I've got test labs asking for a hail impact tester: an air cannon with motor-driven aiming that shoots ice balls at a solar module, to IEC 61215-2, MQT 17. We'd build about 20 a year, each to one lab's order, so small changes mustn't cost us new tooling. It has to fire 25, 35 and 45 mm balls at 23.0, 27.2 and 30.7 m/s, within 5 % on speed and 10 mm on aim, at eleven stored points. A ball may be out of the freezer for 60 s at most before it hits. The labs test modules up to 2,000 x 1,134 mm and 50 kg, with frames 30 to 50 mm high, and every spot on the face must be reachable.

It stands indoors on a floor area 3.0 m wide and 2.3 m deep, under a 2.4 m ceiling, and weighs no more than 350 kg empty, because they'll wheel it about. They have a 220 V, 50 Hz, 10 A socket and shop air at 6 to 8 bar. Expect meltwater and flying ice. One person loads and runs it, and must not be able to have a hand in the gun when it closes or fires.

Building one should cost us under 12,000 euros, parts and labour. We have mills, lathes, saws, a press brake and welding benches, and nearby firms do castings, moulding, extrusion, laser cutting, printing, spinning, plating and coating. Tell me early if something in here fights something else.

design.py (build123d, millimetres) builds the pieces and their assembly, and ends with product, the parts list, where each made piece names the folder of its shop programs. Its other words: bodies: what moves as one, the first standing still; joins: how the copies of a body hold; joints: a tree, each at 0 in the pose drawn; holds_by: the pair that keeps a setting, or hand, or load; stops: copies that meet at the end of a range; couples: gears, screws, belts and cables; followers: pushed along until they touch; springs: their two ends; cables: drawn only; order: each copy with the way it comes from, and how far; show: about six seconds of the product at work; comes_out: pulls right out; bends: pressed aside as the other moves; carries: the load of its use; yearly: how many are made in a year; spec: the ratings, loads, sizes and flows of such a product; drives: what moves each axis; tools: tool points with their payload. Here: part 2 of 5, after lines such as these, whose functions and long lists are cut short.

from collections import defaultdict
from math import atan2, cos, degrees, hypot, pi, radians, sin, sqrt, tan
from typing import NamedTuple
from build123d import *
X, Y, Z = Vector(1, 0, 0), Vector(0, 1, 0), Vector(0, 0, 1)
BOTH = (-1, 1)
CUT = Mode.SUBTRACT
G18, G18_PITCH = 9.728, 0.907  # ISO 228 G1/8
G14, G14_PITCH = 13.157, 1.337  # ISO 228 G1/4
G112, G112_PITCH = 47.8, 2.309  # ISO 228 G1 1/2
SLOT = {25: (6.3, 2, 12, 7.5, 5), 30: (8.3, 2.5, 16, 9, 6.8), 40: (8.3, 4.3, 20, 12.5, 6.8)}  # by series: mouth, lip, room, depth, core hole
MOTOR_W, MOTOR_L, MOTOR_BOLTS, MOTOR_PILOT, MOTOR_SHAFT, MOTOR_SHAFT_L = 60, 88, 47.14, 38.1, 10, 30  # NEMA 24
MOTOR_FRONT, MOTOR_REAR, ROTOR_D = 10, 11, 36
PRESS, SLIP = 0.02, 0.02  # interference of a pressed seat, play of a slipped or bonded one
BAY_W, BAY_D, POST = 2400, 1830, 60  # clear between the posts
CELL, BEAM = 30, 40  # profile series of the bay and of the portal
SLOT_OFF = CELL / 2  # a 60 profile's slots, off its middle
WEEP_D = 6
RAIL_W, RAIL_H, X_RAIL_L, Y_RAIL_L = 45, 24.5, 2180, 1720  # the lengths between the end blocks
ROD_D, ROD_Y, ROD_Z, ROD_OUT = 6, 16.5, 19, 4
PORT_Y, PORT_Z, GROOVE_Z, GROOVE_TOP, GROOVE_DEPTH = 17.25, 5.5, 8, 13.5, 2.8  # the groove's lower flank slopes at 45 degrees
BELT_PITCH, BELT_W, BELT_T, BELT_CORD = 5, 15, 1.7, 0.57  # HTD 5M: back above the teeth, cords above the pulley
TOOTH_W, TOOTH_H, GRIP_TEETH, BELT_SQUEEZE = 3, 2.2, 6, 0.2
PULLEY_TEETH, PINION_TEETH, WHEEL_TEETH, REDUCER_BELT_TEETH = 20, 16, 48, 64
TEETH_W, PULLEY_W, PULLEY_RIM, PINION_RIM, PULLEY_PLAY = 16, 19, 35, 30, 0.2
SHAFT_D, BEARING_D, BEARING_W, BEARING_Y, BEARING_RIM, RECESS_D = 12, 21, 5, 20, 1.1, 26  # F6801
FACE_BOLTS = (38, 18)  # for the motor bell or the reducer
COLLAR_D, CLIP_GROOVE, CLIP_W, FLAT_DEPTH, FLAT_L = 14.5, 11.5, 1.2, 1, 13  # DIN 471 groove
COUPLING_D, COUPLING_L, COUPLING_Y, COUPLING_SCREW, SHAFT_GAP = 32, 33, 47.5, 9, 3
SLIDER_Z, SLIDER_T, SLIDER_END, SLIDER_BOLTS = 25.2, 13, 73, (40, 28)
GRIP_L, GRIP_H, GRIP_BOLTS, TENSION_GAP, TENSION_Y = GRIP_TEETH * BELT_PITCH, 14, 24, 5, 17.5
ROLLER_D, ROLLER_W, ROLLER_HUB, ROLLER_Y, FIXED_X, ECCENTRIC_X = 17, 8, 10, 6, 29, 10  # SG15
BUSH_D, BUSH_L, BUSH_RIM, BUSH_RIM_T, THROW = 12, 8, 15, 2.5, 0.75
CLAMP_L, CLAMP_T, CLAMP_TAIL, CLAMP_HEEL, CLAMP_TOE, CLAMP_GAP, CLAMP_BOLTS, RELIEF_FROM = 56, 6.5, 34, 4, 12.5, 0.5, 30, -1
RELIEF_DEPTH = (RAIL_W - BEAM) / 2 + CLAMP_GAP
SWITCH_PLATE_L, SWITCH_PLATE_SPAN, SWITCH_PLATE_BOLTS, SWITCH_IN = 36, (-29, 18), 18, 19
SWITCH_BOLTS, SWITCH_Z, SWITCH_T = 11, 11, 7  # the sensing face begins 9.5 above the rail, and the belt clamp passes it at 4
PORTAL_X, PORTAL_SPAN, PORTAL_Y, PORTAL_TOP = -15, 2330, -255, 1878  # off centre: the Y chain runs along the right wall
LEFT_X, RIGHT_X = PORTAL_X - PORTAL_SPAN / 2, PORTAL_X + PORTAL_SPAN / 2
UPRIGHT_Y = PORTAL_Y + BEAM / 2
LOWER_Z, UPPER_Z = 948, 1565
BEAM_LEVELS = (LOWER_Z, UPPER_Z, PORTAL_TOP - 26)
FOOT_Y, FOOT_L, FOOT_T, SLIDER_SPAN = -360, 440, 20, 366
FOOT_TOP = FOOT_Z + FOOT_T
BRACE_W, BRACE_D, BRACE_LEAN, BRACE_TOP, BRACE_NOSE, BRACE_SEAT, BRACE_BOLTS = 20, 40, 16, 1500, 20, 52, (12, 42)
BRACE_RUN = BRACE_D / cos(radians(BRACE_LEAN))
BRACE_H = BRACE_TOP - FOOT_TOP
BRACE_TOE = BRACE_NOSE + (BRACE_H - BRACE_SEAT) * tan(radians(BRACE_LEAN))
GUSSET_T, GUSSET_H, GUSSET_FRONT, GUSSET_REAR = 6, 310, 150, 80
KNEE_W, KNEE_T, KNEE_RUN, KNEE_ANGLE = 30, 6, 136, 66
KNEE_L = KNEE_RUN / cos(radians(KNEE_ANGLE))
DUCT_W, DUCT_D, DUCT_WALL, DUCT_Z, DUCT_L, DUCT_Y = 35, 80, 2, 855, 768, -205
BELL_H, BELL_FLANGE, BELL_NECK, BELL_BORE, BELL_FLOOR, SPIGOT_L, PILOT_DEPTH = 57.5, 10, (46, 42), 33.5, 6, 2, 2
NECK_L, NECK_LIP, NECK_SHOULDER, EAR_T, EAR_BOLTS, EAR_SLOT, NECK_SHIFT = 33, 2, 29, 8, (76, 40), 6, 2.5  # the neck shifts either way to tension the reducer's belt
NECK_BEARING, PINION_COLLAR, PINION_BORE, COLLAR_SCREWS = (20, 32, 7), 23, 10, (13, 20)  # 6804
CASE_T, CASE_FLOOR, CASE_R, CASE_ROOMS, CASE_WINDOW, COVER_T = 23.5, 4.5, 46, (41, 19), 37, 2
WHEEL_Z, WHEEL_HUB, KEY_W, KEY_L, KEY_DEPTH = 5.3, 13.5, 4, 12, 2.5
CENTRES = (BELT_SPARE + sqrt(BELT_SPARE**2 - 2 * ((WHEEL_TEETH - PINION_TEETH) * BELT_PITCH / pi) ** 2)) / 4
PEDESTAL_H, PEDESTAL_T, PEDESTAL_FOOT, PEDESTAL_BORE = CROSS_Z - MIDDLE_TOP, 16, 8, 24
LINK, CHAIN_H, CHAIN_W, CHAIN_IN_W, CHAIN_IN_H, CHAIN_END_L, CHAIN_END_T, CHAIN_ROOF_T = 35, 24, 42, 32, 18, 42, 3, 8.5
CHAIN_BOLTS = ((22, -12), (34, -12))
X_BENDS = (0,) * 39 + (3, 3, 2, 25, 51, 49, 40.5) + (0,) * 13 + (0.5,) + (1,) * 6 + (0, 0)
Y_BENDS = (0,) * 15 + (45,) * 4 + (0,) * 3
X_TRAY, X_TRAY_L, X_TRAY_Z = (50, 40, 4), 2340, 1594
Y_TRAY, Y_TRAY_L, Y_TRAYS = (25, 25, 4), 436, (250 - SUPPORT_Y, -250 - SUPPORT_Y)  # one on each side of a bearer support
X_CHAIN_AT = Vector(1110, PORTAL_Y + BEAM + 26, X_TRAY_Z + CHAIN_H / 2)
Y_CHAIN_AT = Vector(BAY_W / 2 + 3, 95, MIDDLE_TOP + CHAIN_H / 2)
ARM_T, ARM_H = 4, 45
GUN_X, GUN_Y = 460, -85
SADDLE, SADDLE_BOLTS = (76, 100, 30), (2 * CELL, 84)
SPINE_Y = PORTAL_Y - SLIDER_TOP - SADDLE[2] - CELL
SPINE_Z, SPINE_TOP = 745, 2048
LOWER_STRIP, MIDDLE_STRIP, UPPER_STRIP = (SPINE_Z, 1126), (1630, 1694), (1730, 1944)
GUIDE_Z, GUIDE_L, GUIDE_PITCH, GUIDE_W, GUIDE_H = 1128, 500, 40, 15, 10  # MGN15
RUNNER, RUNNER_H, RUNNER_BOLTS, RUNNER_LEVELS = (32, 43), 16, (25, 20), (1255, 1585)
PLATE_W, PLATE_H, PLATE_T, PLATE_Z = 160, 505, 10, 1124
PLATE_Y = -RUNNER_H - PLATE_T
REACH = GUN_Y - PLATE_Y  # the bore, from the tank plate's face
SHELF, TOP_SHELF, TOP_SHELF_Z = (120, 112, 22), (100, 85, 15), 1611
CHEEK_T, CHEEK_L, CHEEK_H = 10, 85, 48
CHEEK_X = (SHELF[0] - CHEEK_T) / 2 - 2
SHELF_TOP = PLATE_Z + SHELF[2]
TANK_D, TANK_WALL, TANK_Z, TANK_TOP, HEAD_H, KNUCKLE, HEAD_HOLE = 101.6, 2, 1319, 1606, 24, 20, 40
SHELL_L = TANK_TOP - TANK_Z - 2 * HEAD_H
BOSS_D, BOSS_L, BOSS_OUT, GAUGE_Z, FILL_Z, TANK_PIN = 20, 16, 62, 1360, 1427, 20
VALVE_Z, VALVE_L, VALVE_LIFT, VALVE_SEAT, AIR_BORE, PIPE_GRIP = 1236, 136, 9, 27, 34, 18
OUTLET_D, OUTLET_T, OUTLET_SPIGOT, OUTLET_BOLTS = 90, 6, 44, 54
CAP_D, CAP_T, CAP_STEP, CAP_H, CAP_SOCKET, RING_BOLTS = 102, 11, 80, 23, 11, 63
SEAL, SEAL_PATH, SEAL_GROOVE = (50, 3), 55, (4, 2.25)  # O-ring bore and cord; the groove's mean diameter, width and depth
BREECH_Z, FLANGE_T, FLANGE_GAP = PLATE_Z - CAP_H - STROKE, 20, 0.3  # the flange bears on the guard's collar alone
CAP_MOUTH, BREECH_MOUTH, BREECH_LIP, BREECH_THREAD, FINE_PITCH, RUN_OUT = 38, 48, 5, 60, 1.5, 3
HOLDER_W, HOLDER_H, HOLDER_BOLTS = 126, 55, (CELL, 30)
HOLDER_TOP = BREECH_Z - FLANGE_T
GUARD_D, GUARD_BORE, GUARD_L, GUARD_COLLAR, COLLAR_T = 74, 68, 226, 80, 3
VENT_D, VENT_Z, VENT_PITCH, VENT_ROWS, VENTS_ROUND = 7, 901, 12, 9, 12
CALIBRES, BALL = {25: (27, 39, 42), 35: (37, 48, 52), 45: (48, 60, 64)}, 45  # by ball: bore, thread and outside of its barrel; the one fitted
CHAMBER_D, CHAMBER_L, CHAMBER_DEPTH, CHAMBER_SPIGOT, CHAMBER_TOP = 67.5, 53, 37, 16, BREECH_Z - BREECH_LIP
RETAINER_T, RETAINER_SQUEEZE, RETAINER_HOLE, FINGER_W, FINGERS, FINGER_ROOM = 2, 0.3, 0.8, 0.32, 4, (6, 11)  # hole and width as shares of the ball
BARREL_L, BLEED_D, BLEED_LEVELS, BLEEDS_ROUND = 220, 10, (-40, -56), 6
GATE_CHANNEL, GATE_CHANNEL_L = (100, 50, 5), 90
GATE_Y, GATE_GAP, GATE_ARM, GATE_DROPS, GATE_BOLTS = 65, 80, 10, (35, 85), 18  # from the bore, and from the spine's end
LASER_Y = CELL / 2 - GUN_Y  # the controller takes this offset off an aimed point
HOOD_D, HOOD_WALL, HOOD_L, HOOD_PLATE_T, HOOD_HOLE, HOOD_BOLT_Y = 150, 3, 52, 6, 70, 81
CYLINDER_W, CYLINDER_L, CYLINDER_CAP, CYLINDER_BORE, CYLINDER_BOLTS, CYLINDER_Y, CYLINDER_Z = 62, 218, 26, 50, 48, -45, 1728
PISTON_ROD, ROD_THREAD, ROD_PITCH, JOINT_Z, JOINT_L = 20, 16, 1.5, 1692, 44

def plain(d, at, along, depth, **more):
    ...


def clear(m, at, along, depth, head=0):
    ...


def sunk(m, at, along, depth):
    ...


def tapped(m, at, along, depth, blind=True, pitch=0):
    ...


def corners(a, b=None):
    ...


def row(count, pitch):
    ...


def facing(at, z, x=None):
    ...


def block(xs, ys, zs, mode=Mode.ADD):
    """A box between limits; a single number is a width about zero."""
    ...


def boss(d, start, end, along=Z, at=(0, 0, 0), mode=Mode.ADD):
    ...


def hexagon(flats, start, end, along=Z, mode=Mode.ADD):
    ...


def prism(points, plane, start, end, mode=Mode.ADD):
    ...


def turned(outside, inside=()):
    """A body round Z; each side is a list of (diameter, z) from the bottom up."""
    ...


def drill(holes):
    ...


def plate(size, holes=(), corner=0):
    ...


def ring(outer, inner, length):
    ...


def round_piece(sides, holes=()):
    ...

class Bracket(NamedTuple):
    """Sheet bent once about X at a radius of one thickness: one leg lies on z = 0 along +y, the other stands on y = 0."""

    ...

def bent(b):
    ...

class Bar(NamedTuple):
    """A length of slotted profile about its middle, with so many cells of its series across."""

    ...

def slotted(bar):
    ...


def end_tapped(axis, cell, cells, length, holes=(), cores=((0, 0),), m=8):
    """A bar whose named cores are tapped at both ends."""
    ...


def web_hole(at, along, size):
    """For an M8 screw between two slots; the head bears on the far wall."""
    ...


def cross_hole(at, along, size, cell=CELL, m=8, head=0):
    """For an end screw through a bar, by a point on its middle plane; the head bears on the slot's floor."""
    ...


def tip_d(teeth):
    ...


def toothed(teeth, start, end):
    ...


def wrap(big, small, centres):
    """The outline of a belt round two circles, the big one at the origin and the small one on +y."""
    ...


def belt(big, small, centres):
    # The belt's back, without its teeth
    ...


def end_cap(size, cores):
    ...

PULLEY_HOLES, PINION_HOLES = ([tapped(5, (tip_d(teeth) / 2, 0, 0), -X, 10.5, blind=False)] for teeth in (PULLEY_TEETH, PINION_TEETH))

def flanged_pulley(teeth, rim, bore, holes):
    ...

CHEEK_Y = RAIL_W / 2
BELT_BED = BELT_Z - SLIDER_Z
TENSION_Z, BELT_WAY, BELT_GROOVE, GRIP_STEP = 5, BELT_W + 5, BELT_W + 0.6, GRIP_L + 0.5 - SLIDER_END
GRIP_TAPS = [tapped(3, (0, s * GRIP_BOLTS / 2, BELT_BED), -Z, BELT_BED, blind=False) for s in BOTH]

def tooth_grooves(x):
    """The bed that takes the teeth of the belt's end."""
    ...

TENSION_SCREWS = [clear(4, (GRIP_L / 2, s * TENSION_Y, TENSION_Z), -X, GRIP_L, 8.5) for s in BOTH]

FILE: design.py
TENSION_BLOCK_HOLES = [*GRIP_TAPS, *TENSION_SCREWS, plain(5.5, (GRIP_L / 2, 0, TENSION_Z), -X, GRIP_L / 2, blind=True),
                       tapped(5, (-GRIP_L / 2, 0, TENSION_Z), X, GRIP_L / 2, blind=False)]
BELT_CLAMP_HOLES = [clear(3, (0, s * GRIP_BOLTS / 2, GRIP_H), -Z, GRIP_H, 4) for s in BOTH]


def make_tension_block():
    with BuildPart() as part:
        block(GRIP_L, RAIL_W, (0, BELT_BED))
        tooth_grooves(0)
        drill(TENSION_BLOCK_HOLES)
    return part.part


def make_belt_clamp():
    with BuildPart() as part:
        block(GRIP_L, RAIL_W, (0, GRIP_H))
        block(GRIP_L, BELT_GROOVE, (0, BELT_T - BELT_SQUEEZE), CUT)
        drill(BELT_CLAMP_HOLES)
    return part.part


ECCENTRIC_BUSH = [(BUSH_D - 1, 0), (BUSH_D - 0.04, 0.5), (BUSH_D - 0.04, BUSH_L), (BUSH_RIM, BUSH_L), (BUSH_RIM, BUSH_L + BUSH_RIM_T)]
ECCENTRIC_BUSH_HOLES = [tapped(5, (THROW, 0, BUSH_L + BUSH_RIM_T), -Z, BUSH_L + BUSH_RIM_T, blind=False),
                        *[plain(2, (0, s * 5, BUSH_L + BUSH_RIM_T), -Z, 1.2, blind=True) for s in BOTH]]  # for a pin spanner


def make_eccentric_bush():
    with BuildPart() as part:
        turned(ECCENTRIC_BUSH)
        drill(ECCENTRIC_BUSH_HOLES)
    return part.part


def make_track_roller():
    # Sealed, with its two rings drawn as one
    with BuildPart() as part:
        boss(ROLLER_D, -ROLLER_W / 2, ROLLER_W / 2)
        Torus(ROD_Y - ROLLER_Y, ROD_D / 2 + 0.03, mode=CUT)
        boss(8.5, -ROLLER_HUB / 2, ROLLER_HUB / 2)
        boss(5.05, -ROLLER_HUB, ROLLER_HUB, mode=CUT)
    return part.part


def make_roller_washer():
    return ring(15, 5.3, SLIDER_Z - ROD_Z - ROLLER_HUB / 2)


CLAMP_SCREWS, SWITCH_PLATE_SCREWS = ([clear(6, (x, -BEAM / 2, CLAMP_T), -Z, CLAMP_T) for x in row(2, pitch)] for pitch in (CLAMP_BOLTS, SWITCH_PLATE_BOLTS))
SWITCH_PLATE_HOLES = SWITCH_PLATE_SCREWS + [tapped(3, (x, SWITCH_Z, CLAMP_T), -Z, CLAMP_T - RELIEF_DEPTH, blind=False) for x in row(2, SWITCH_BOLTS)]
SWITCH_HOLES = [clear(3, (s * SWITCH_BOLTS / 2, 0, SWITCH_T), -Z, SWITCH_T) for s in BOTH]
TOE_ROOT = GROOVE_Z - CLAMP_GAP


def make_rail_clamp():
    """Its heel stands on the beam's side, and its toe wedges the rail down by the groove's flank."""
    flank = RELIEF_DEPTH - CLAMP_GAP
    with BuildPart() as part:
        block(CLAMP_L, (-CLAMP_TAIL, CLAMP_TOE), (0, CLAMP_T))
        fillet(part.edges().filter_by(Axis.Z).group_by(Axis.Y)[0], 3)
        block(CLAMP_L, (CLAMP_HEEL - CLAMP_TAIL, CLAMP_TOE), (0, CLAMP_GAP), CUT)
        prism([(RELIEF_FROM, CLAMP_GAP), (TOE_ROOT + flank, CLAMP_GAP), (TOE_ROOT, RELIEF_DEPTH), (RELIEF_FROM, RELIEF_DEPTH)], Plane.YZ, -CLAMP_L / 2, CLAMP_L / 2, CUT)
        drill(CLAMP_SCREWS)
    return part.part


def make_switch_plate():
    with BuildPart() as part:
        block(SWITCH_PLATE_L, SWITCH_PLATE_SPAN, (0, CLAMP_T))
        fillet(part.edges().filter_by(Axis.Z), 3)
        block(SWITCH_PLATE_L, (RELIEF_FROM, SWITCH_PLATE_SPAN[1]), (0, RELIEF_DEPTH), CUT)
        drill(SWITCH_PLATE_HOLES)
    return part.part


def make_limit_switch():
    with BuildPart() as part:
        block(18, (-5, 41), (0, SWITCH_T))
        chamfer(part.edges().filter_by(Axis.Z), 1.5)
        drill(SWITCH_HOLES)
    return part.part


# ---- Motors, couplings and the Y reducer

MOTOR_HOLES = [plain(5, (x, y, -MOTOR_FRONT), Z, MOTOR_FRONT) for x, y in corners(MOTOR_BOLTS)]


def motor_section(start, end):
    with BuildSketch(Plane.XY.offset(start)) as section:
        Rectangle(MOTOR_W, MOTOR_W)
        with GridLocations(MOTOR_W, MOTOR_W, 2, 2):
            RectangleRounded(21, 21, 4, mode=CUT)
    extrude(section.sketch, end - start)


def make_motor_flange():
    with BuildPart() as part:
        block(MOTOR_W, MOTOR_W, (-MOTOR_FRONT, 0))
        fillet(part.edges().filter_by(Axis.Z), 5)
        boss(MOTOR_PILOT - 0.05, 0, 1.6)
        boss(MOTOR_SHAFT + 0.06, -MOTOR_FRONT, 2, mode=CUT)
        drill(MOTOR_HOLES)
    return part.part


def make_motor_stator():
    with BuildPart() as part:
        motor_section(MOTOR_REAR - MOTOR_L, -MOTOR_FRONT)
        boss(ROTOR_D + 0.4, -MOTOR_L, 0, mode=CUT)
    return part.part


def make_motor_end_cap():
    with BuildPart() as part:
        motor_section(-MOTOR_L, MOTOR_REAR - MOTOR_L)
        boss(MOTOR_SHAFT + 0.06, 3 - MOTOR_L, 0, mode=CUT)
    return part.part


def make_motor_rotor():
    with BuildPart() as part:
        boss(MOTOR_SHAFT, 4 - MOTOR_L, MOTOR_SHAFT_L)
        chamfer(part.edges().filter_by(GeomType.CIRCLE), 0.5)
        boss(ROTOR_D, MOTOR_REAR - MOTOR_L + 0.1, -MOTOR_FRONT - 0.1)
        block((MOTOR_SHAFT / 2 - FLAT_DEPTH, MOTOR_SHAFT), MOTOR_SHAFT, (7, MOTOR_SHAFT_L), CUT)
    return part.part


COUPLING_HOLES = [tapped(5, (COUPLING_D / 2, 0, s * COUPLING_SCREW), -X, 12.5, blind=False) for s in BOTH]


def coupling(upper_bore):
    # Both hubs and the spider between them as one
    end, d = COUPLING_L / 2, COUPLING_D
    with BuildPart() as part:
        turned([(d - 2, -end), (d, 1 - end), (d, -2), (d - 3, -2), (d - 3, 2), (d, 2), (d, end - 1), (d - 2, end)],
               [(SHAFT_D + 1, -end), (SHAFT_D + SLIP, 0.5 - end), (SHAFT_D + SLIP, -1), (upper_bore + SLIP, 0), (upper_bore + SLIP, end - 0.5), (upper_bore + 1, end)])
        drill(COUPLING_HOLES)
    return part.part


def make_shaft_coupling():
    return coupling(SHAFT_D)


def make_motor_coupling():
    return coupling(MOTOR_SHAFT)


BELL_SEAT = BELL_H - PILOT_DEPTH
BELL_SCREWS = [clear(4, (x, y, BELL_H), -Z, BELL_H / 2, 6) for x, y in corners(*FACE_BOLTS)]
MOTOR_BELL_HOLES = [
    plain(MOTOR_PILOT, (0, 0, BELL_H), -Z, PILOT_DEPTH, blind=True),
    plain(BELL_BORE, (0, 0, BELL_SEAT), -Z, BELL_SEAT - BELL_FLOOR, blind=True),
    plain(18, (0, 0, -SPIGOT_L), Z, BELL_FLOOR + SPIGOT_L),
    *BELL_SCREWS,
    *[clear(4, (x, y, 0), Z, BELL_H / 2) for x, y in corners(*FACE_BOLTS)],
    *[tapped(4, (x, y, BELL_H), -Z, BELL_FLANGE, blind=False) for x, y in corners(MOTOR_BOLTS)],
    *[plain(7, (0, -BELL_NECK[1] / 2, COUPLING_Y - CHEEK_Y + s * COUPLING_SCREW), Y, 6) for s in BOTH],  # the ways to the coupling's set screws
]


def make_motor_bell():
    with BuildPart() as part:
        block(MOTOR_W, MOTOR_W, (BELL_H - BELL_FLANGE, BELL_H))
        block(*BELL_NECK, (0, BELL_H - BELL_FLANGE))
        fillet(part.edges().filter_by(Axis.Z), 5)
        boss(RECESS_D - 0.1, -SPIGOT_L, 0)
        drill(MOTOR_BELL_HOLES)
    return part.part


NECK_SEATS = PILOT_DEPTH, NECK_L - NECK_LIP - NECK_BEARING[2]
COLLAR_SPAN = NECK_SEATS[0] + NECK_BEARING[2], NECK_SEATS[1]
EAR_SCREWS = [clear(5, (x, y, NECK_L - EAR_T), Z, EAR_T) for x, y in corners(*EAR_BOLTS)]
REDUCER_NECK_HOLES = [
    plain(MOTOR_PILOT, (0, 0, 0), Z, PILOT_DEPTH, blind=True),
    plain(NECK_BEARING[1] + SLIP, (0, 0, PILOT_DEPTH), Z, NECK_L - NECK_LIP - PILOT_DEPTH, blind=True, fit=True),
    plain(NECK_SHOULDER, (0, 0, NECK_L), -Z, NECK_LIP),
    *[tapped(4, (x, y, 0), Z, 10) for x, y in corners(MOTOR_BOLTS)],
    *[plain(5.5, (0, MOTOR_W / 2, z), -Y, 17) for z in COLLAR_SCREWS],  # the ways to the set screws on the motor's shaft
]


def make_reducer_neck():
    """Holds the pinion shaft's two bearings, so that the motor bears none of the belt's pull."""
    with BuildPart() as part:
        with BuildSketch():
            RectangleRounded(MOTOR_W, MOTOR_W, 5)
        extrude(amount=NECK_L - EAR_T)
        with BuildSketch(Plane.XY.offset(NECK_L - EAR_T)):
            RectangleRounded(2 * CASE_R, MOTOR_W, 5)
            with GridLocations(*EAR_BOLTS, 2, 2):
                SlotCenterToCenter(2 * NECK_SHIFT, EAR_SLOT, rotation=90, mode=CUT)
        extrude(amount=EAR_T)
        drill(REDUCER_NECK_HOLES)
    return part.part


def make_neck_bearing_outer():
    return ring(NECK_BEARING[1], 23.9, NECK_BEARING[2])


def make_neck_bearing_inner():
    return ring(23.8, NECK_BEARING[0], NECK_BEARING[2])


PINION_Z, PINION_SEAT = NECK_L + WHEEL_Z + TEETH_W / 2, NECK_BEARING[0] + PRESS / 2
PINION_SPAN = PINION_Z - PULLEY_W / 2, PINION_Z + PULLEY_W / 2
PINION_FLAT = PINION_Z - FLAT_L / 2, PINION_Z + FLAT_L / 2
MOTOR_SOCKET = plain(MOTOR_SHAFT + SLIP, (0, 0, NECK_SEATS[0]), Z, MOTOR_SHAFT_L - 1, blind=True, sink=MOTOR_SHAFT + 1)
PINION_SHAFT_HOLES = [tapped(5, (PINION_COLLAR / 2, 0, z), -X, 7.5, blind=False) for z in COLLAR_SCREWS]


def pinion_shaft_outline(seat=PINION_SEAT):
    """From the motor's face: a bearing seat on each side of the collar, and the pinion's nose."""
    start, nose, (shoulder, end) = NECK_SEATS[0], PINION_BORE - SLIP, PINION_SPAN
    return [(NECK_BEARING[0] - 1, start), (seat, start + 0.5), (seat, COLLAR_SPAN[0]), (PINION_COLLAR, COLLAR_SPAN[0]), (PINION_COLLAR, COLLAR_SPAN[1]), (seat, COLLAR_SPAN[1]),
            (seat, shoulder - 0.5), (NECK_BEARING[0] - 1, shoulder), (nose, shoulder), (nose, end - 0.5), (nose - 1, end)]


def make_pinion_shaft():
    with BuildPart() as part:
        turned(pinion_shaft_outline())
        block((PINION_BORE / 2 - FLAT_DEPTH, PINION_BORE), PINION_BORE, PINION_FLAT, CUT)
        drill([MOTOR_SOCKET, *PINION_SHAFT_HOLES])
    return part.part


COVER_BOLTS = [(s * 36, y) for s in BOTH for y in (-38, CENTRES)]
SLIDER_WAY = (-CASE_R, 2, 0), (-22, 34, 1)  # a relief in the case's back, which the slider enters at the end of its travel
CASE_SCREWS = [sunk(4, (x, y, CASE_FLOOR), -Z, CASE_FLOOR) for x, y in corners(*FACE_BOLTS)]
REDUCER_CASE_HOLES = [
    *CASE_SCREWS,
    plain(18, (0, 0, CASE_FLOOR), -Z, CASE_FLOOR + SPIGOT_L),
    plain(CASE_WINDOW, (0, CENTRES, 0), Z, CASE_FLOOR),
    *[tapped(5, (x, CENTRES + y, 0), Z, 14) for x, y in corners(*EAR_BOLTS)],
    *[tapped(3, (x, y, CASE_T), -Z, 9) for x, y in COVER_BOLTS],
]
REDUCER_COVER_HOLES = [clear(3, (x, y, COVER_T), -Z, COVER_T) for x, y in COVER_BOLTS]


def case_outline():
    top = CENTRES + MOTOR_W / 2
    with BuildSketch() as outline, Locations((0, (top - CASE_R) / 2)):
        RectangleRounded(2 * CASE_R, top + CASE_R, 6)
    return outline.sketch


def make_reducer_case():
    (_, low, _), (inner, high, depth) = SLIDER_WAY
    with BuildPart() as part:
        extrude(case_outline(), CASE_T)
        extrude(Plane.XY.offset(CASE_FLOOR) * wrap(*CASE_ROOMS, CENTRES), CASE_T, dir=Z, mode=CUT)
        with BuildSketch(), Locations((inner, low)):
            RectangleRounded(CASE_R, high - low, 4.5, align=(Align.MAX, Align.MIN))
        extrude(amount=depth, mode=CUT)
        boss(RECESS_D - 0.1, -SPIGOT_L, 0)
        drill(REDUCER_CASE_HOLES)
    return part.part


def make_reducer_cover():
    with BuildPart() as part:
        extrude(case_outline(), COVER_T)
        drill(REDUCER_COVER_HOLES)
    return part.part


def make_reducer_wheel():
    with BuildPart() as part:
        toothed(WHEEL_TEETH, 0, TEETH_W)
        boss(60, WHEEL_HUB, TEETH_W, mode=CUT)
        boss(SHAFT_D, 0, TEETH_W, mode=CUT)
        block(KEY_W, (0, 7.8), (0, TEETH_W), CUT)
    return part.part


def make_reducer_pinion():
    return flanged_pulley(PINION_TEETH, PINION_RIM, PINION_BORE, PINION_HOLES)


def make_reducer_belt():
    return belt(tip_d(WHEEL_TEETH) / 2, tip_d(PINION_TEETH) / 2, CENTRES)


PEDESTAL_SCREWS = [clear(6, (x, PEDESTAL_FOOT, PEDESTAL_T / 2), -Y, PEDESTAL_FOOT) for x in (-48, -28)]
SHAFT_PEDESTAL_HOLES = [*PEDESTAL_SCREWS, plain(21, (0, PEDESTAL_H, PEDESTAL_T), -Z, PEDESTAL_T),
                        plain(PEDESTAL_BORE + SLIP, (0, PEDESTAL_H, PEDESTAL_T), -Z, 6, blind=True, fit=True, sink=PEDESTAL_BORE + 1)]


def make_shaft_pedestal():
    with BuildPart() as part:
        with BuildSketch() as outline:
            Polygon((-57, 0), (18, 0), (18, PEDESTAL_H), (-18, PEDESTAL_H), (-18, PEDESTAL_FOOT), (-57, PEDESTAL_FOOT), align=None)
            fillet(outline.vertices().sort_by_distance((-18, PEDESTAL_FOOT, 0))[0], 4.5)
            with Locations((0, PEDESTAL_H)):
                Circle(18)
        extrude(amount=PEDESTAL_T)
        drill(SHAFT_PEDESTAL_HOLES)
    return part.part


def make_pedestal_bearing_outer():
    return ring(PEDESTAL_BORE, 15.9, 6)


def make_pedestal_bearing_inner():
    return ring(15.8, SHAFT_D + 1.5 * SLIP, 6)


# ---- Portal

UPRIGHT_L, UPRIGHT_Z = PORTAL_TOP - FOOT_TOP, (PORTAL_TOP + FOOT_TOP) / 2
UPRIGHT = Bar("Z", BEAM, (1, 1), UPRIGHT_L, [tapped(8, (0, 0, -UPRIGHT_L / 2), Z, 24), *[cross_hole((0, 0, z - UPRIGHT_Z), -X, BEAM, BEAM) for z in BEAM_LEVELS],
                                             *[plain(WEEP_D, (0, -BEAM / 2, z + off - UPRIGHT_Z), Y, BEAM / 2, blind=True) for z in (LOWER_Z, UPPER_Z) for off in row(2, 24)]])
CROSS_BEAM = end_tapped("X", BEAM, (1, 1), PORTAL_SPAN - BEAM)


def make_upright():
    return slotted(UPRIGHT)


def make_cross_beam():
    return slotted(CROSS_BEAM)


def make_upright_cap():
    return end_cap(BEAM, [(0, 0)])


GUSSET_SLOT_SCREWS = [clear(6, (0, GUSSET_H - drop, GUSSET_T), -Z, GUSSET_T) for drop in (15, 42)]
GUSSET_FOOT_SCREWS = [clear(6, (y, FOOT_T / 2, GUSSET_T), -Z, GUSSET_T) for y in (20 - GUSSET_FRONT, GUSSET_REAR - 22)]
FOOT_SLIDER_SCREWS = [clear(5, (x, s * SLIDER_SPAN / 2 + y, FOOT_T), -Z, FOOT_T, 10) for s in BOTH for y, x in corners(*SLIDER_BOLTS)]
FOOT_END_SCREWS = [clear(8, (0, y - FOOT_Y, 0), Z, FOOT_T, 10) for y in (UPRIGHT_Y, PORTAL_Y - BRACE_TOE + BRACE_RUN / 2)]
PORTAL_FOOT_HOLES = [*FOOT_SLIDER_SCREWS, *FOOT_END_SCREWS,
                     *[tapped(6, (s * BEAM / 2, UPRIGHT_Y - FOOT_Y + h.at.X, FOOT_T / 2), X * -s, 12) for s in BOTH for h in GUSSET_FOOT_SCREWS]]


def make_portal_foot():
    return plate((BEAM, FOOT_L, FOOT_T), PORTAL_FOOT_HOLES)


def make_gusset():
    with BuildPart() as part:
        with BuildSketch() as outline:
            Polygon((-GUSSET_FRONT, 1), (GUSSET_REAR, 1), (BEAM / 2, GUSSET_H), (-BEAM / 2, GUSSET_H), align=None)
            fillet(outline.vertices(), 3)
        extrude(amount=GUSSET_T)
        drill(GUSSET_SLOT_SCREWS + GUSSET_FOOT_SCREWS)
    return part.part


BRACE_BEVEL = BRACE_SEAT + (BRACE_RUN - BRACE_NOSE) / tan(radians(BRACE_LEAN))
BRACE = [(0, 0), (-BRACE_NOSE, 0), (-BRACE_NOSE, -BRACE_SEAT), (-BRACE_TOE, -BRACE_H), (BRACE_RUN - BRACE_TOE, -BRACE_H), (0, -BRACE_BEVEL)]
BRACE_SCREWS = [clear(6, (0, -BRACE_NOSE, -drop), Y, BRACE_NOSE) for drop in BRACE_BOLTS]
BRACE_HOLES = [*BRACE_SCREWS, tapped(8, (0, BRACE_RUN / 2 - BRACE_TOE, -BRACE_H), Z, 18)]


def make_brace():
    """From the top of the bevel that lies on the upright."""
    with BuildPart() as part:
        prism(BRACE, Plane.YZ, -BRACE_W / 2, BRACE_W / 2)
        drill(BRACE_HOLES)
    return part.part


KNEE_HOLES = [clear(6, (s * KNEE_L / 2, 0, KNEE_T), -Z, KNEE_T) for s in BOTH]


def make_knee_strap():
    return plate((KNEE_L + 20, KNEE_W, KNEE_T), KNEE_HOLES, 8)


DUCT_SCREWS = [clear(6, (DUCT_WALL - DUCT_W / 2, UPRIGHT_Y - DUCT_Y, z), -X, DUCT_WALL) for z in (150, 620)]
CABLE_DUCT_HOLES = [*[plain(12, (DUCT_W / 2, h.at.Y, h.at.Z), -X, DUCT_WALL) for h in DUCT_SCREWS], *DUCT_SCREWS]
DUCT_WINDOW = (36, 26)


def make_cable_duct():
    with BuildPart() as part:
        block(DUCT_W, DUCT_D, (0, DUCT_L))
        block(DUCT_W - 2 * DUCT_WALL, DUCT_D - 2 * DUCT_WALL, (0, DUCT_L), CUT)
        with BuildSketch(Plane.YZ), Locations((X_CHAIN_AT.Y - DUCT_Y, X_CHAIN_AT.Z - DUCT_Z - 4)):
            RectangleRounded(*DUCT_WINDOW, 6)
        extrude(amount=-DUCT_W, mode=CUT)
        drill(CABLE_DUCT_HOLES)
    return part.part


# ---- Cable chains: x from the fixed end's pin away from the loop, z up


def chain_pins(bends):
    pins, heading = [Vector()], 180
    for bend in bends:
        heading -= bend
        pins.append(pins[-1] + Vector(cos(radians(heading)), 0, sin(radians(heading))) * LINK)
    return pins


X_PINS, Y_PINS = chain_pins(X_BENDS), chain_pins(Y_BENDS)
X_CHAIN, Y_CHAIN = Pos(X_CHAIN_AT), Pos(Y_CHAIN_AT) * Rot(Z=90)


def chain(pins):
    links = [Pos((a.X + b.X) / 2, (a.Z + b.Z) / 2) * Rot(Z=degrees(atan2(b.Z - a.Z, b.X - a.X))) for a, b in zip(pins, pins[1:])]
    with BuildPart() as part:
        with BuildSketch(Plane.XZ.offset(CHAIN_IN_W / 2), Plane.XZ.offset(-CHAIN_W / 2)):
            with Locations(*links):
                Rectangle(LINK - 6, CHAIN_H)
            with Locations(*[(p.X, p.Z) for p in pins]):
                Circle(CHAIN_H / 2 - 0.5)
        extrude(amount=(CHAIN_W - CHAIN_IN_W) / 2)
        with BuildSketch(Plane.XZ.offset(-CHAIN_IN_W / 2)), Locations(*links), GridLocations(1, (CHAIN_H + CHAIN_IN_H) / 2, 1, 2):
            Rectangle(16, (CHAIN_H - CHAIN_IN_H) / 2)
        extrude(amount=CHAIN_IN_W)
    return part.part


def pin_heads(pins):
    with BuildPart() as part:
        with BuildSketch(Plane.XZ.offset(CHAIN_W / 2), Plane.XZ.offset(-CHAIN_W / 2 - 0.5)), Locations(*[(p.X, p.Z) for p in pins[1:]]):
            Circle(5)
        extrude(amount=0.5)
    return part.part


def make_x_cable_chain():
    return chain(X_PINS)


def make_y_cable_chain():
    return chain(Y_PINS)


def make_x_chain_pins():
    return pin_heads(X_PINS)


def make_y_chain_pins():
    return pin_heads(Y_PINS)


CHAIN_ROOF = CHAIN_H / 2 + 0.3 + CHAIN_ROOF_T
FIXED_END_HOLES = {s: [sunk(4, (x, s * y, CHAIN_END_T - CHAIN_H / 2), -Z, CHAIN_END_T) for x, y in CHAIN_BOLTS] for s in BOTH}
MOVING_END_HOLES = [tapped(4, (x, 0, CHAIN_ROOF), -Z, CHAIN_ROOF_T, blind=False) for x, _ in CHAIN_BOLTS]


def make_chain_fixed_end():
    with BuildPart() as part:
        block((-8, CHAIN_END_L), CHAIN_W + 2 * CHAIN_END_T, CHAIN_H)
        block((-8, CHAIN_END_L), CHAIN_W, (CHAIN_END_T - CHAIN_H / 2, CHAIN_H), CUT)
        block((-8, 13), CHAIN_W, CHAIN_H, CUT)
        drill(FIXED_END_HOLES[1] + FIXED_END_HOLES[-1])
    return part.part


def make_chain_moving_end():
    with BuildPart() as part:
        block((-8, CHAIN_END_L), CHAIN_W + 7, (-CHAIN_H / 2, CHAIN_ROOF))
        block((-8, CHAIN_END_L), CHAIN_W + 1.6, CHAIN_H + 0.6, CUT)
        drill(MOVING_END_HOLES)
    return part.part


def angle_section(shelf, leg, t):
    """Its shelf runs out along +y under z = 0, its leg hangs down."""
    return [(0, 0), (0, -leg), (t, -leg), (t, -t), (shelf, -t), (shelf, 0)]


def tray(size, length, holes):
    with BuildPart() as part:
        prism(angle_section(*size), Plane.YZ, -length / 2, length / 2)
        drill(holes)
    return part.part


X_TRAY_SCREWS = [clear(6, (x, X_TRAY[2], UPPER_Z - X_TRAY_Z), -Y, X_TRAY[2]) for x in row(4, 700)]
Y_TRAY_SCREWS = [clear(6, (x, Y_TRAY[2], -SLOT_OFF), -Y, Y_TRAY[2]) for x in row(2, 300)]
X_TRAY_HOLES = X_TRAY_SCREWS + [tapped(4, (X_CHAIN_AT.X - PORTAL_X + x, X_CHAIN_AT.Y - PORTAL_Y - BEAM + y, 0), -Z, X_TRAY[2], blind=False) for x, y in CHAIN_BOLTS]
Y_TRAY_HOLES = Y_TRAY_SCREWS + [tapped(4, (Y_CHAIN_AT.Y - Y_TRAYS[0] + x, BAY_W / 2 - Y_CHAIN_AT.X - y, 0), -Z, Y_TRAY[2], blind=False) for x, y in CHAIN_BOLTS]


def make_x_chain_tray():
    return tray(X_TRAY, X_TRAY_L, X_TRAY_HOLES)


def make_y_chain_tray():
    return tray(Y_TRAY, Y_TRAY_L, Y_TRAY_HOLES)


X_CHAIN_END, Y_CHAIN_END = (X_CHAIN * Pos(X_PINS[-1])).position, (Y_CHAIN * Pos(Y_PINS[-1])).position
X_ARM_REACH, Y_ARM_REACH = X_CHAIN_END.Y - SPINE_Y - CELL, Y_CHAIN_END.X - RIGHT_X - BEAM / 2
X_ARM_X, Y_ARM_Y = GUN_X - SLOT_OFF, UPRIGHT_Y - 15
X_CHAIN_ARM = Bracket(62, X_ARM_REACH + 20, ARM_H, ARM_T, [*[clear(6, (s * SLOT_OFF, ARM_T, 30), -Y, ARM_T) for s in BOTH],
                      *[clear(4, (X_CHAIN_END.X + x - X_ARM_X, X_ARM_REACH, ARM_T), -Z, ARM_T) for x, _ in CHAIN_BOLTS]])
Y_CHAIN_ARM = Bracket(56, Y_ARM_REACH + 20, ARM_H + 10, ARM_T, [*[clear(6, (Y_ARM_Y - UPRIGHT_Y, ARM_T, z), -Y, ARM_T) for z in (22, 44)],
                      *[clear(4, (Y_ARM_Y - Y_CHAIN_END.Y - x, Y_ARM_REACH, ARM_T), -Z, ARM_T) for x, _ in CHAIN_BOLTS]])


def make_x_chain_arm():
    return bent(X_CHAIN_ARM)


def make_y_chain_arm():
    return bent(Y_CHAIN_ARM)


# ---- Carriage

SADDLE_SLIDER_SCREWS = [clear(5, (x, y, SADDLE[2]), -Z, SADDLE[2], 10) for x, y in corners(*SLIDER_BOLTS)]
SADDLE_SPINE_SCREWS = [clear(6, (x, y, 0), Z, SADDLE[2], 8) for x, y in corners(*SADDLE_BOLTS)]
SADDLE_HOLES = SADDLE_SLIDER_SCREWS + SADDLE_SPINE_SCREWS
SPINE_MID = (SPINE_Z + SPINE_TOP) / 2
SPINE = Bar("Z", CELL, (3, 1), SPINE_TOP - SPINE_Z,
            [*[web_hole((x, 0, HOLDER_TOP - HOLDER_H / 2 + z - SPINE_MID), -Y, CELL) for x, z in corners(*HOLDER_BOLTS)],
             *[tapped(8, (s * CELL, 0, SPINE_Z - SPINE_MID), Z, 24) for s in BOTH]])


def make_saddle():
    return plate(SADDLE, SADDLE_HOLES, 3)


def make_spine():
    return slotted(SPINE)


def slot_strip(span):
    mouth, lip = SLOT[CELL][:2]
    half = [(mouth / 2, 0), (mouth / 2, lip), (mouth / 2 + 0.4, lip), (mouth / 2 - 0.2, lip + 2.5), (mouth / 2 - 0.9, lip + 2.5), (mouth / 2 - 0.9, 1)]
    with BuildPart() as part:
        prism(half + [(-u, v) for u, v in reversed(half)], Plane.XY, 0, span[1] - span[0])
    return part.part


def make_lower_slot_strip():
    return slot_strip(LOWER_STRIP)


def make_middle_slot_strip():
    return slot_strip(MIDDLE_STRIP)


def make_upper_slot_strip():
    return slot_strip(UPPER_STRIP)


GUIDE_HOLES = [clear(3, (0, y, GUIDE_H), -Z, GUIDE_H, 4.5) for y in row(13, GUIDE_PITCH)]
RUNNER_HOLES = [tapped(3, (x, y, RUNNER_H), -Z, 4, blind=False) for x, y in corners(*RUNNER_BOLTS)]


def guide_section(play=0):
    w = GUIDE_W / 2 + play
    half = [(w, 0), (w, 5.5), (w - 1.5, 7), (w, 8.5), (w, GUIDE_H + play)]
    return half + [(-u, v) for u, v in reversed(half)]


def make_z_guide_rail():
    with BuildPart() as part:
        prism(guide_section(), Plane.XZ, -GUIDE_L / 2, GUIDE_L / 2)
        drill(GUIDE_HOLES)
    return part.part


def make_z_guide_block():
    with BuildPart() as part:
        block(*RUNNER, (4, RUNNER_H))
        prism(guide_section(0.04), Plane.XZ, -RUNNER[1], RUNNER[1], CUT)
        drill(RUNNER_HOLES)
    return part.part


SHELF_BOLTS = [(x, SHELF[2] / 2) for x in row(4, 28)]
TOP_SHELF_BOLTS = [(x, TOP_SHELF[2] / 2) for x in (-40, -20, 20, 40)]
CHEEK_BOLT_Z, CHEEK_BOLT_Y = 36, 18
PLATE_RUNNER_SCREWS = [clear(3, (s * CELL + x, z - PLATE_Z + y, PLATE_T), -Z, PLATE_T, 3.5) for s in BOTH for z in RUNNER_LEVELS for x, y in corners(*RUNNER_BOLTS)]
PLATE_SHELF_SCREWS = [sunk(6, (x, z, 0), Z, PLATE_T) for x, z in SHELF_BOLTS]
PLATE_CHEEK_SCREWS = [sunk(5, (s * CHEEK_X, SHELF[2] + CHEEK_BOLT_Z, 0), Z, PLATE_T) for s in BOTH]
PLATE_TOP_SCREWS = [sunk(6, (x, TOP_SHELF_Z - PLATE_Z + z, 0), Z, PLATE_T) for x, z in TOP_SHELF_BOLTS]
TANK_PLATE_HOLES = PLATE_RUNNER_SCREWS + PLATE_SHELF_SCREWS + PLATE_CHEEK_SCREWS + PLATE_TOP_SCREWS


def make_tank_plate():
    with BuildPart() as part:
        block(PLATE_W, (0, PLATE_H), (0, PLATE_T))
        fillet(part.edges().filter_by(Axis.Z), 3)
        drill(TANK_PLATE_HOLES)
    return part.part


SHELF_CHEEK_SCREWS = [clear(5, (s * CHEEK_X, -CHEEK_BOLT_Y, 0), Z, SHELF[2], 12) for s in BOTH]
VALVE_SHELF_HOLES = [
    plain(OUTLET_SPIGOT + 0.1, (0, REACH, SHELF[2]), -Z, SHELF[2], sink=OUTLET_SPIGOT + 1.1),
    *[tapped(5, (x, REACH + y, SHELF[2]), -Z, 11.5) for x, y in corners(OUTLET_BOLTS)],
    *[tapped(4, Vector(x, y).rotate(Axis.Z, 45) + Y * REACH, Z, 10.5) for x, y in corners(RING_BOLTS)],
    *[tapped(6, (x, 0, z), -Y, 12) for x, z in SHELF_BOLTS],
    *SHELF_CHEEK_SCREWS,
]
TOP_SHELF_HOLES = [
    plain(TANK_PIN + 0.5, (0, REACH, 0), Z, TOP_SHELF[2], sink=TANK_PIN + 2),
    tapped(ROD_THREAD, (0, CYLINDER_Y - PLATE_Y, TOP_SHELF[2]), -Z, TOP_SHELF[2], blind=False, pitch=ROD_PITCH),
    *[tapped(6, (x, 0, z), -Y, 12) for x, z in TOP_SHELF_BOLTS],
]
SHELF_CHEEK_HOLES = [tapped(5, (0, 0, CHEEK_BOLT_Z), -Y, 11.5), tapped(5, (0, -CHEEK_BOLT_Y, 0), Z, 11.5)]


def shelf(size, corner, holes):
    with BuildPart() as part:
        block(size[0], (-size[1], 0), (0, size[2]))
        fillet(part.edges().filter_by(Axis.Z).group_by(Axis.Y)[0], corner)
        drill(holes)
    return part.part


def make_valve_shelf():
    return shelf(SHELF, 10, VALVE_SHELF_HOLES)

def make_top_shelf():
    return shelf(TOP_SHELF, 25, TOP_SHELF_HOLES)


def make_shelf_cheek():
    with BuildPart() as part:
        prism([(0, 0), (0, CHEEK_H), (-18, CHEEK_H), (-CHEEK_L, 6), (-CHEEK_L, 0)], Plane.YZ, -CHEEK_T / 2, CHEEK_T / 2)
        drill(SHELF_CHEEK_HOLES)
    return part.part


# ---- Tank and firing valve

SHELL_Z = TANK_Z + HEAD_H
TANK_SHELL_HOLES = [plain(BOSS_D, (0, -TANK_D / 2, z - SHELL_Z), Y, 5) for z in (GAUGE_Z, FILL_Z)]


def make_tank_shell():
    with BuildPart() as part:
        boss(TANK_D, 0, SHELL_L)
        boss(TANK_D - 2 * TANK_WALL, 0, SHELL_L, mode=CUT)
        drill(TANK_SHELL_HOLES)
    return part.part


def make_tank_head():
    with BuildPart() as part:
        boss(TANK_D, 0, HEAD_H)
        fillet(part.edges().sort_by(Axis.Z)[0], KNUCKLE + TANK_WALL)
        offset(amount=-TANK_WALL, openings=part.faces().sort_by(Axis.Z)[-1])
        boss(HEAD_HOLE, 0, TANK_WALL, mode=CUT)
    return part.part


NIPPLE_L = TANK_Z - VALVE_Z - VALVE_L / 2 + PIPE_GRIP
OUTLET_L = VALVE_Z - VALVE_L / 2 - SHELF_TOP + PIPE_GRIP
OUTLET_END = -SHELF[2] - CAP_SOCKET + 1
PIPE_THREAD_L, PIPE_RELIEF, RELIEF_W = PIPE_GRIP + 3, 44, 5
O_RING, O_RING_GROOVE, O_RING_Z = (40, 2.5), 3.4, OUTLET_END + 4.5
TANK_PLUG = [(HEAD_HOLE - 0.2, -TANK_WALL), (HEAD_HOLE - 0.2, 0), (48, 0), (48, 3), (TANK_PIN, 3), (TANK_PIN, 17), (TANK_PIN - 2, 18)]
TANK_NIPPLE = ([(PIPE_RELIEF, -NIPPLE_L), (G112, 2 - NIPPLE_L), (G112, PIPE_THREAD_L - NIPPLE_L), (PIPE_RELIEF, PIPE_THREAD_L - NIPPLE_L),
                (PIPE_RELIEF, PIPE_THREAD_L + RELIEF_W - NIPPLE_L), (50, PIPE_THREAD_L + RELIEF_W - NIPPLE_L), (50, 0), (HEAD_HOLE - 0.2, 0), (HEAD_HOLE - 0.2, TANK_WALL)],
               [(AIR_BORE, -NIPPLE_L), (AIR_BORE, TANK_WALL)])
VALVE_OUTLET = ([(OUTLET_SPIGOT - 2, OUTLET_END), (OUTLET_SPIGOT, OUTLET_END + 1),
                 (OUTLET_SPIGOT, O_RING_Z - O_RING_GROOVE / 2), (O_RING[0], O_RING_Z - O_RING_GROOVE / 2), (O_RING[0], O_RING_Z + O_RING_GROOVE / 2), (OUTLET_SPIGOT, O_RING_Z + O_RING_GROOVE / 2),
                 (OUTLET_SPIGOT, 0), (OUTLET_D, 0), (OUTLET_D, OUTLET_T), (52, OUTLET_T), (52, OUTLET_L - PIPE_THREAD_L - RELIEF_W),
                 (PIPE_RELIEF, OUTLET_L - PIPE_THREAD_L - RELIEF_W), (PIPE_RELIEF, OUTLET_L - PIPE_THREAD_L), (G112, OUTLET_L - PIPE_THREAD_L), (G112, OUTLET_L - 2), (PIPE_RELIEF, OUTLET_L)],
                [(AIR_BORE, OUTLET_END), (AIR_BORE, OUTLET_L)])
VALVE_OUTLET_HOLES = [clear(5, (x, y, OUTLET_T), -Z, OUTLET_T) for x, y in corners(OUTLET_BOLTS)]
BOSS_THREAD = tapped(G18, (0, 0, 0), -Z, 9, pitch=G18_PITCH)
TANK_BOSS = [(BOSS_D - 0.2, -BOSS_L), (BOSS_D - 0.2, -1), (BOSS_D - 2.2, 0)], [(BOSS_THREAD.core, -BOSS_L), (BOSS_THREAD.core, 0)]


def make_tank_plug():
    with BuildPart() as part:
        turned(TANK_PLUG)
    return part.part


def make_tank_nipple():
    return round_piece(TANK_NIPPLE)


def make_tank_boss():
    return round_piece(TANK_BOSS, [BOSS_THREAD])


def make_valve_outlet():
    return round_piece(VALVE_OUTLET, VALVE_OUTLET_HOLES)


def o_ring(bore, cord):
    with BuildPart() as part:
        Torus((bore + cord) / 2, cord / 2)
    return part.part


def make_outlet_o_ring():
    return o_ring(*O_RING)


COIL_FROM, COIL_TO = 60, 108


def make_firing_valve_body():
    """Air comes in from above, round the seat, and leaves below; bonnet and core tube point to -y."""
    end = VALVE_L / 2
    with BuildPart() as part:
        boss(56, -end, end)
        for s in BOTH:
            hexagon(60, end - 27, end, Z * s)
        boss(78, 0, 24, -Y)
        with BuildSketch(Plane.XZ.offset(24)):
            RectangleRounded(92, 81, 12)
        extrude(amount=16)
        with Locations(facing((0, -40, 0), -Y)):
            Cone(36, 28, 10, align=(Align.CENTER, Align.CENTER, Align.MIN))
        boss(36, 50, COIL_FROM, -Y)
        boss(18, COIL_FROM, COIL_TO + 1, -Y)
        hexagon(19, COIL_TO + 1, COIL_TO + 8, -Y)
        for x, z in corners(72, 61):
            boss(12, 40, 47, -Y, (x, 0, z))
        boss(70, 22, VALVE_SEAT + 10, -Y, mode=CUT)
        boss(50, VALVE_SEAT, VALVE_SEAT + 4 + VALVE_LIFT, -Y, mode=CUT)
        boss(43, 20, VALVE_SEAT, -Y)
        block(32, (-23, 0), (23, 34), CUT)
        boss(40, 23, end, mode=CUT)
        boss(AIR_BORE, -end, 0, mode=CUT)
        boss(AIR_BORE + 2, -18, VALVE_SEAT, -Y, mode=CUT)
        boss(14.1, 30, 100, -Y, mode=CUT)
        for s in BOTH:
            boss(G112, s * end, s * (end - PIPE_GRIP - 4), mode=CUT)
    return part.part


def make_firing_valve_poppet():
    # Diaphragm plate and plunger as one; the return spring in the core tube is left out
    with BuildPart() as part:
        boss(46, VALVE_SEAT, VALVE_SEAT + 4, -Y)
        boss(14, VALVE_SEAT, 85, -Y)
    return part.part


def make_firing_valve_coil():
    with BuildPart() as part:
        boss(52, COIL_FROM, COIL_TO, -Y)
        fillet(part.edges().sort_by(Axis.Y)[0], 3)
        block(16, (-95, -75), (0, 36))
        boss(8.04, 36, 44, at=(0, -85))
        boss(18, COIL_FROM, COIL_TO, -Y, mode=CUT)
    return part.part


def make_firing_valve_plate():
    return ring(38, 18, 1)


def make_coil_plug():
    return plate((15, 18, 16), [plain(8, (0, 0, 0), Z, 9)], 2)


# ---- Breech, barrel and muzzle

# The bare ball is dropped into the open breech and lies on four rubber fingers, which fold aside at about 3 N. Each bore passes a ball 5 % over size.
# With the valve opening in 100 ms, the tank needs about 2.1, 1.5 and 5.2 bar for balls of 25, 35 and 45 mm at 23, 27.2 and 30.7 m/s; a faster valve needs less.
# The chamber then peaks at 0.7 bar, 170 N on the cap against the cylinder's 1170. The smallest barrel bleeds into the guard, so that its pressure is high enough to regulate.


def spigot(d, shoulder, end):
    """A fine thread above a shoulder, with its run-out."""
    return [(d - 2.5, shoulder), (d - 2.5, shoulder + RUN_OUT), (d, shoulder + RUN_OUT), (d, end - 1), (d - 2, end)]


def nut_thread(d, mouth, floor):
    return [(d, mouth), (d, floor - RUN_OUT), (d + 0.5, floor - RUN_OUT), (d + 0.5, floor)]


BREECH_CAP = ([(CAP_STEP - 1, -CAP_H), (CAP_STEP, 0.5 - CAP_H), (CAP_STEP, -CAP_T), (CAP_D - 2, -CAP_T), (CAP_D, 1 - CAP_T), (CAP_D, 0)],
              [(CAP_MOUTH, -CAP_H), (AIR_BORE, 2 - CAP_H), (AIR_BORE, -CAP_SOCKET), (OUTLET_SPIGOT + 0.1, -CAP_SOCKET), (OUTLET_SPIGOT + 0.1, -1.5), (OUTLET_SPIGOT + 1.5, 0)])
BREECH_CAP_HOLES = [clear(4, (x, y, -CAP_T), Z, CAP_T, 4.2) for x, y in corners(RING_BOLTS)]
LIP_Z = FLANGE_T - BREECH_LIP
BREECH_FLANGE = ([(CAP_D, FLANGE_GAP), (CAP_D, FLANGE_T - 1), (CAP_D - 2, FLANGE_T)],
                 [(GUARD_COLLAR + 1.2, FLANGE_GAP), (GUARD_COLLAR + 0.2, FLANGE_GAP + 0.5), (GUARD_COLLAR + 0.2, COLLAR_T), *nut_thread(BREECH_THREAD, COLLAR_T, LIP_Z),
                  (BREECH_MOUTH, LIP_Z), (BREECH_MOUTH, FLANGE_T - 0.5), (BREECH_MOUTH + 1, FLANGE_T)])
BREECH_FLANGE_HOLES = [clear(4, (x, y, FLANGE_T), -Z, FLANGE_T, 12) for x, y in corners(RING_BOLTS)]
BARREL_GUARD = ([(GUARD_D - 2, -GUARD_L), (GUARD_D - 0.1, 1 - GUARD_L), (GUARD_D - 0.1, 0), (GUARD_COLLAR, 0), (GUARD_COLLAR, COLLAR_T)],
                [(GUARD_BORE, -GUARD_L), (GUARD_BORE, COLLAR_T)])
BARREL_HOLDER_HOLES = [plain(GUARD_D, (0, GUN_Y, 0), -Z, HOLDER_H, sink=GUARD_D + 2), *[tapped(4, (x, GUN_Y + y, 0), -Z, 10) for x, y in corners(RING_BOLTS)],
                       *[tapped(8, (x, 0, z - HOLDER_H / 2), -Y, 21.5) for x, z in corners(*HOLDER_BOLTS)]]
BARREL_SPIGOT = CHAMBER_L - CHAMBER_DEPTH - RETAINER_T + RETAINER_SQUEEZE
MUZZLE_Z = CHAMBER_TOP - CHAMBER_L - BARREL_L
BALL_Z = CHAMBER_TOP - CHAMBER_DEPTH + BALL / 2 * sqrt(1 - RETAINER_HOLE**2)


def vents(d, outside, wall, levels, count):
    """Staggered rings of holes through a tube's wall."""
    ways = [(z, X.rotate(Axis.Z, (j + k % 2 / 2) * 360 / count)) for k, z in enumerate(levels) for j in range(count)]
    return [plain(d, way * outside / 2 + Z * z, -way, wall + 2) for z, way in ways]


GUARD_HOLES = vents(VENT_D, GUARD_D, (GUARD_D - GUARD_BORE) / 2, [VENT_Z - HOLDER_TOP - k * VENT_PITCH for k in range(VENT_ROWS)], VENTS_ROUND)
BLEED_HOLES = vents(BLEED_D, CALIBRES[25][2], (CALIBRES[25][2] - CALIBRES[25][0]) / 2, BLEED_LEVELS, BLEEDS_ROUND)


def make_breech_cap():
    return round_piece(BREECH_CAP, BREECH_CAP_HOLES)


def make_breech_seal():
    return o_ring(*SEAL)


def make_breech_flange():
    with BuildPart() as part:
        turned(*BREECH_FLANGE)
        with BuildSketch(Plane.XY.offset(FLANGE_T)):
            Circle((SEAL_PATH + SEAL_GROOVE[0]) / 2)
            Circle((SEAL_PATH - SEAL_GROOVE[0]) / 2, mode=CUT)
        extrude(amount=-SEAL_GROOVE[1], mode=CUT)
        drill(BREECH_FLANGE_HOLES)
    return part.part


def make_barrel_guard():
    return round_piece(BARREL_GUARD, GUARD_HOLES)


def make_barrel_holder():
    with BuildPart() as part:
        block(HOLDER_W, (GUN_Y, 0), (-HOLDER_H, 0))
        chamfer(part.edges().filter_by(Axis.Z).group_by(Axis.Y)[-1], (HOLDER_W - 3 * CELL) / 2)
        boss(HOLDER_W, -HOLDER_H, 0, at=(0, GUN_Y))
        drill(BARREL_HOLDER_HOLES)
    return part.part


def chamber_bush(ball):
    """Screws up against the breech flange's lip; the barrel screws into it and pinches the retainer."""
    bore, screw, _ = CALIBRES[ball]
    mouth = BREECH_MOUTH + 1
    return ([(CHAMBER_D - 2, -CHAMBER_L), (CHAMBER_D, 1 - CHAMBER_L), (CHAMBER_D, -CHAMBER_SPIGOT - 1), (CHAMBER_D - 2, -CHAMBER_SPIGOT), *spigot(BREECH_THREAD, -CHAMBER_SPIGOT, 0)],
            [*nut_thread(screw, -CHAMBER_L, -CHAMBER_DEPTH), (bore, -CHAMBER_DEPTH), (bore, (bore - mouth) / 2), (mouth, 0)])


def barrel(ball):
    """From its shoulder; the wider mouth is room for the folded fingers."""
    bore, screw, outside = CALIBRES[ball]
    room, floor = bore + FINGER_ROOM[0], BARREL_SPIGOT - FINGER_ROOM[1]
    return ([(outside - 2, -BARREL_L), (outside, 1 - BARREL_L), (outside, 0), *spigot(screw, 0, BARREL_SPIGOT)],
            [(bore, -BARREL_L), (bore, floor - FINGER_ROOM[0]), (room, floor), (room, BARREL_SPIGOT)])


def ball_retainer(ball):
    bore, screw, _ = CALIBRES[ball]
    room = (bore + FINGER_ROOM[0]) / 2
    with BuildPart() as part:
        with BuildSketch():
            Circle(screw / 2)
            Circle(room, mode=CUT)
            with PolarLocations(room / 2, FINGERS):
                Rectangle(room, FINGER_W * ball)
            Circle(RETAINER_HOLE * ball / 2, mode=CUT)
        extrude(amount=RETAINER_T)
    return part.part


def make_chamber_bush_25():
    return round_piece(chamber_bush(25))


def make_chamber_bush_35():
    return round_piece(chamber_bush(35))


def make_chamber_bush_45():
    return round_piece(chamber_bush(45))


def make_barrel_25():
    return round_piece(barrel(25), BLEED_HOLES)


def make_barrel_35():
    return round_piece(barrel(35))


def make_barrel_45():
    return round_piece(barrel(45))


def make_ball_retainer_25():
    return ball_retainer(25)


def make_ball_retainer_35():
    return ball_retainer(35)


def make_ball_retainer_45():
    return ball_retainer(45)


def make_ice_ball():
    with BuildPart() as part:
        Sphere(BALL / 2)
    return part.part


# Light gates, laser and hood hang on the spine's end: y from the bore, z from that end

CHANNEL_H, CHANNEL_REAR, CHANNEL_T = GATE_CHANNEL[0], GATE_Y + GATE_CHANNEL[1], GATE_CHANNEL[2]
GATE_SECTION = [(GATE_Y, 0), (GATE_Y, -CHANNEL_H), (CHANNEL_REAR, -CHANNEL_H), (CHANNEL_REAR, CHANNEL_T - CHANNEL_H),
                (GATE_Y + CHANNEL_T, CHANNEL_T - CHANNEL_H), (GATE_Y + CHANNEL_T, -CHANNEL_T), (CHANNEL_REAR, -CHANNEL_T), (CHANNEL_REAR, 0)]
SPINE_END_SCREWS = [clear(8, (s * CELL, LASER_Y, -CHANNEL_T), Z, CHANNEL_T) for s in BOTH]
GATE_SCREWS = [clear(4, (s * GATE_BOLTS / 2, GATE_Y + CHANNEL_T, -drop), -Y, CHANNEL_T) for drop in GATE_DROPS for s in BOTH]
HOOD_SCREWS = [clear(4, (x, HOOD_BOLT_Y, 0), Z, HOOD_PLATE_T) for x in row(4, 24)]
GATE_BRACKET_HOLES = [*SPINE_END_SCREWS, *GATE_SCREWS, *[tapped(4, h.at - Z * CHANNEL_H, Z, CHANNEL_T, blind=False) for h in HOOD_SCREWS],
                      *[plain(d, (x, LASER_Y, -CHANNEL_H), Z, CHANNEL_T) for d, x in zip((14, 12.3, 14), row(3, CELL))]]  # the laser, between the ways to the end screws
HOOD_PLATE_HOLES = [*HOOD_SCREWS, plain(HOOD_HOLE, (0, 0, HOOD_PLATE_T), -Z, HOOD_PLATE_T)]
HOOD_REAR = HOOD_BOLT_Y + 8
GATE_HOLES = [tapped(4, (s * GATE_BOLTS / 2, GATE_Y, 0), -Y, 9, blind=False) for s in BOTH]


def make_gate_bracket():
    with BuildPart() as part:
        prism(GATE_SECTION, Plane.YZ, -GATE_CHANNEL_L / 2, GATE_CHANNEL_L / 2)
        drill(GATE_BRACKET_HOLES)
    return part.part


def make_hood_plate():
    """Keeps the burst ball from the light gates above it."""
    with BuildPart() as part:
        with BuildSketch(), Locations((0, HOOD_REAR)):
            RectangleRounded(HOOD_D, HOOD_D / 2 + HOOD_REAR, 30, align=(Align.CENTER, Align.MAX))
        extrude(amount=HOOD_PLATE_T)
        drill(HOOD_PLATE_HOLES)
    return part.part


def make_splash_hood():
    return ring(HOOD_D, HOOD_D - 2 * HOOD_WALL, HOOD_L)


def make_light_gate():
    with BuildPart() as part:
        block(GATE_GAP + 2 * GATE_ARM, (-GATE_ARM, GATE_Y), GATE_ARM)
        chamfer(part.edges().filter_by(Axis.Z), 2)
        block(GATE_GAP, (-GATE_ARM, GATE_Y - 14), GATE_ARM, CUT)
        drill(GATE_HOLES)
    return part.part


def make_aiming_laser():
    with BuildPart() as part:
        turned([(12, -30), (12, 0), (17, 0), (17, 4), (11, 4), (11, 10)])
        boss(6, -30, -28, mode=CUT)
    return part.part


# ---- Breech cylinder and air fittings

CYLINDER_TAPS = [tapped(6, (x, y, z), along, 12, blind=False) for z, along in ((0, Z), (CYLINDER_L, -Z)) for x, y in corners(CYLINDER_BOLTS)]
CYLINDER_PORTS = [tapped(G14, (CYLINDER_W / 2, 0, z), -X, 11, blind=False, pitch=G14_PITCH) for z in (CYLINDER_CAP / 2, CYLINDER_L - CYLINDER_CAP / 2)]
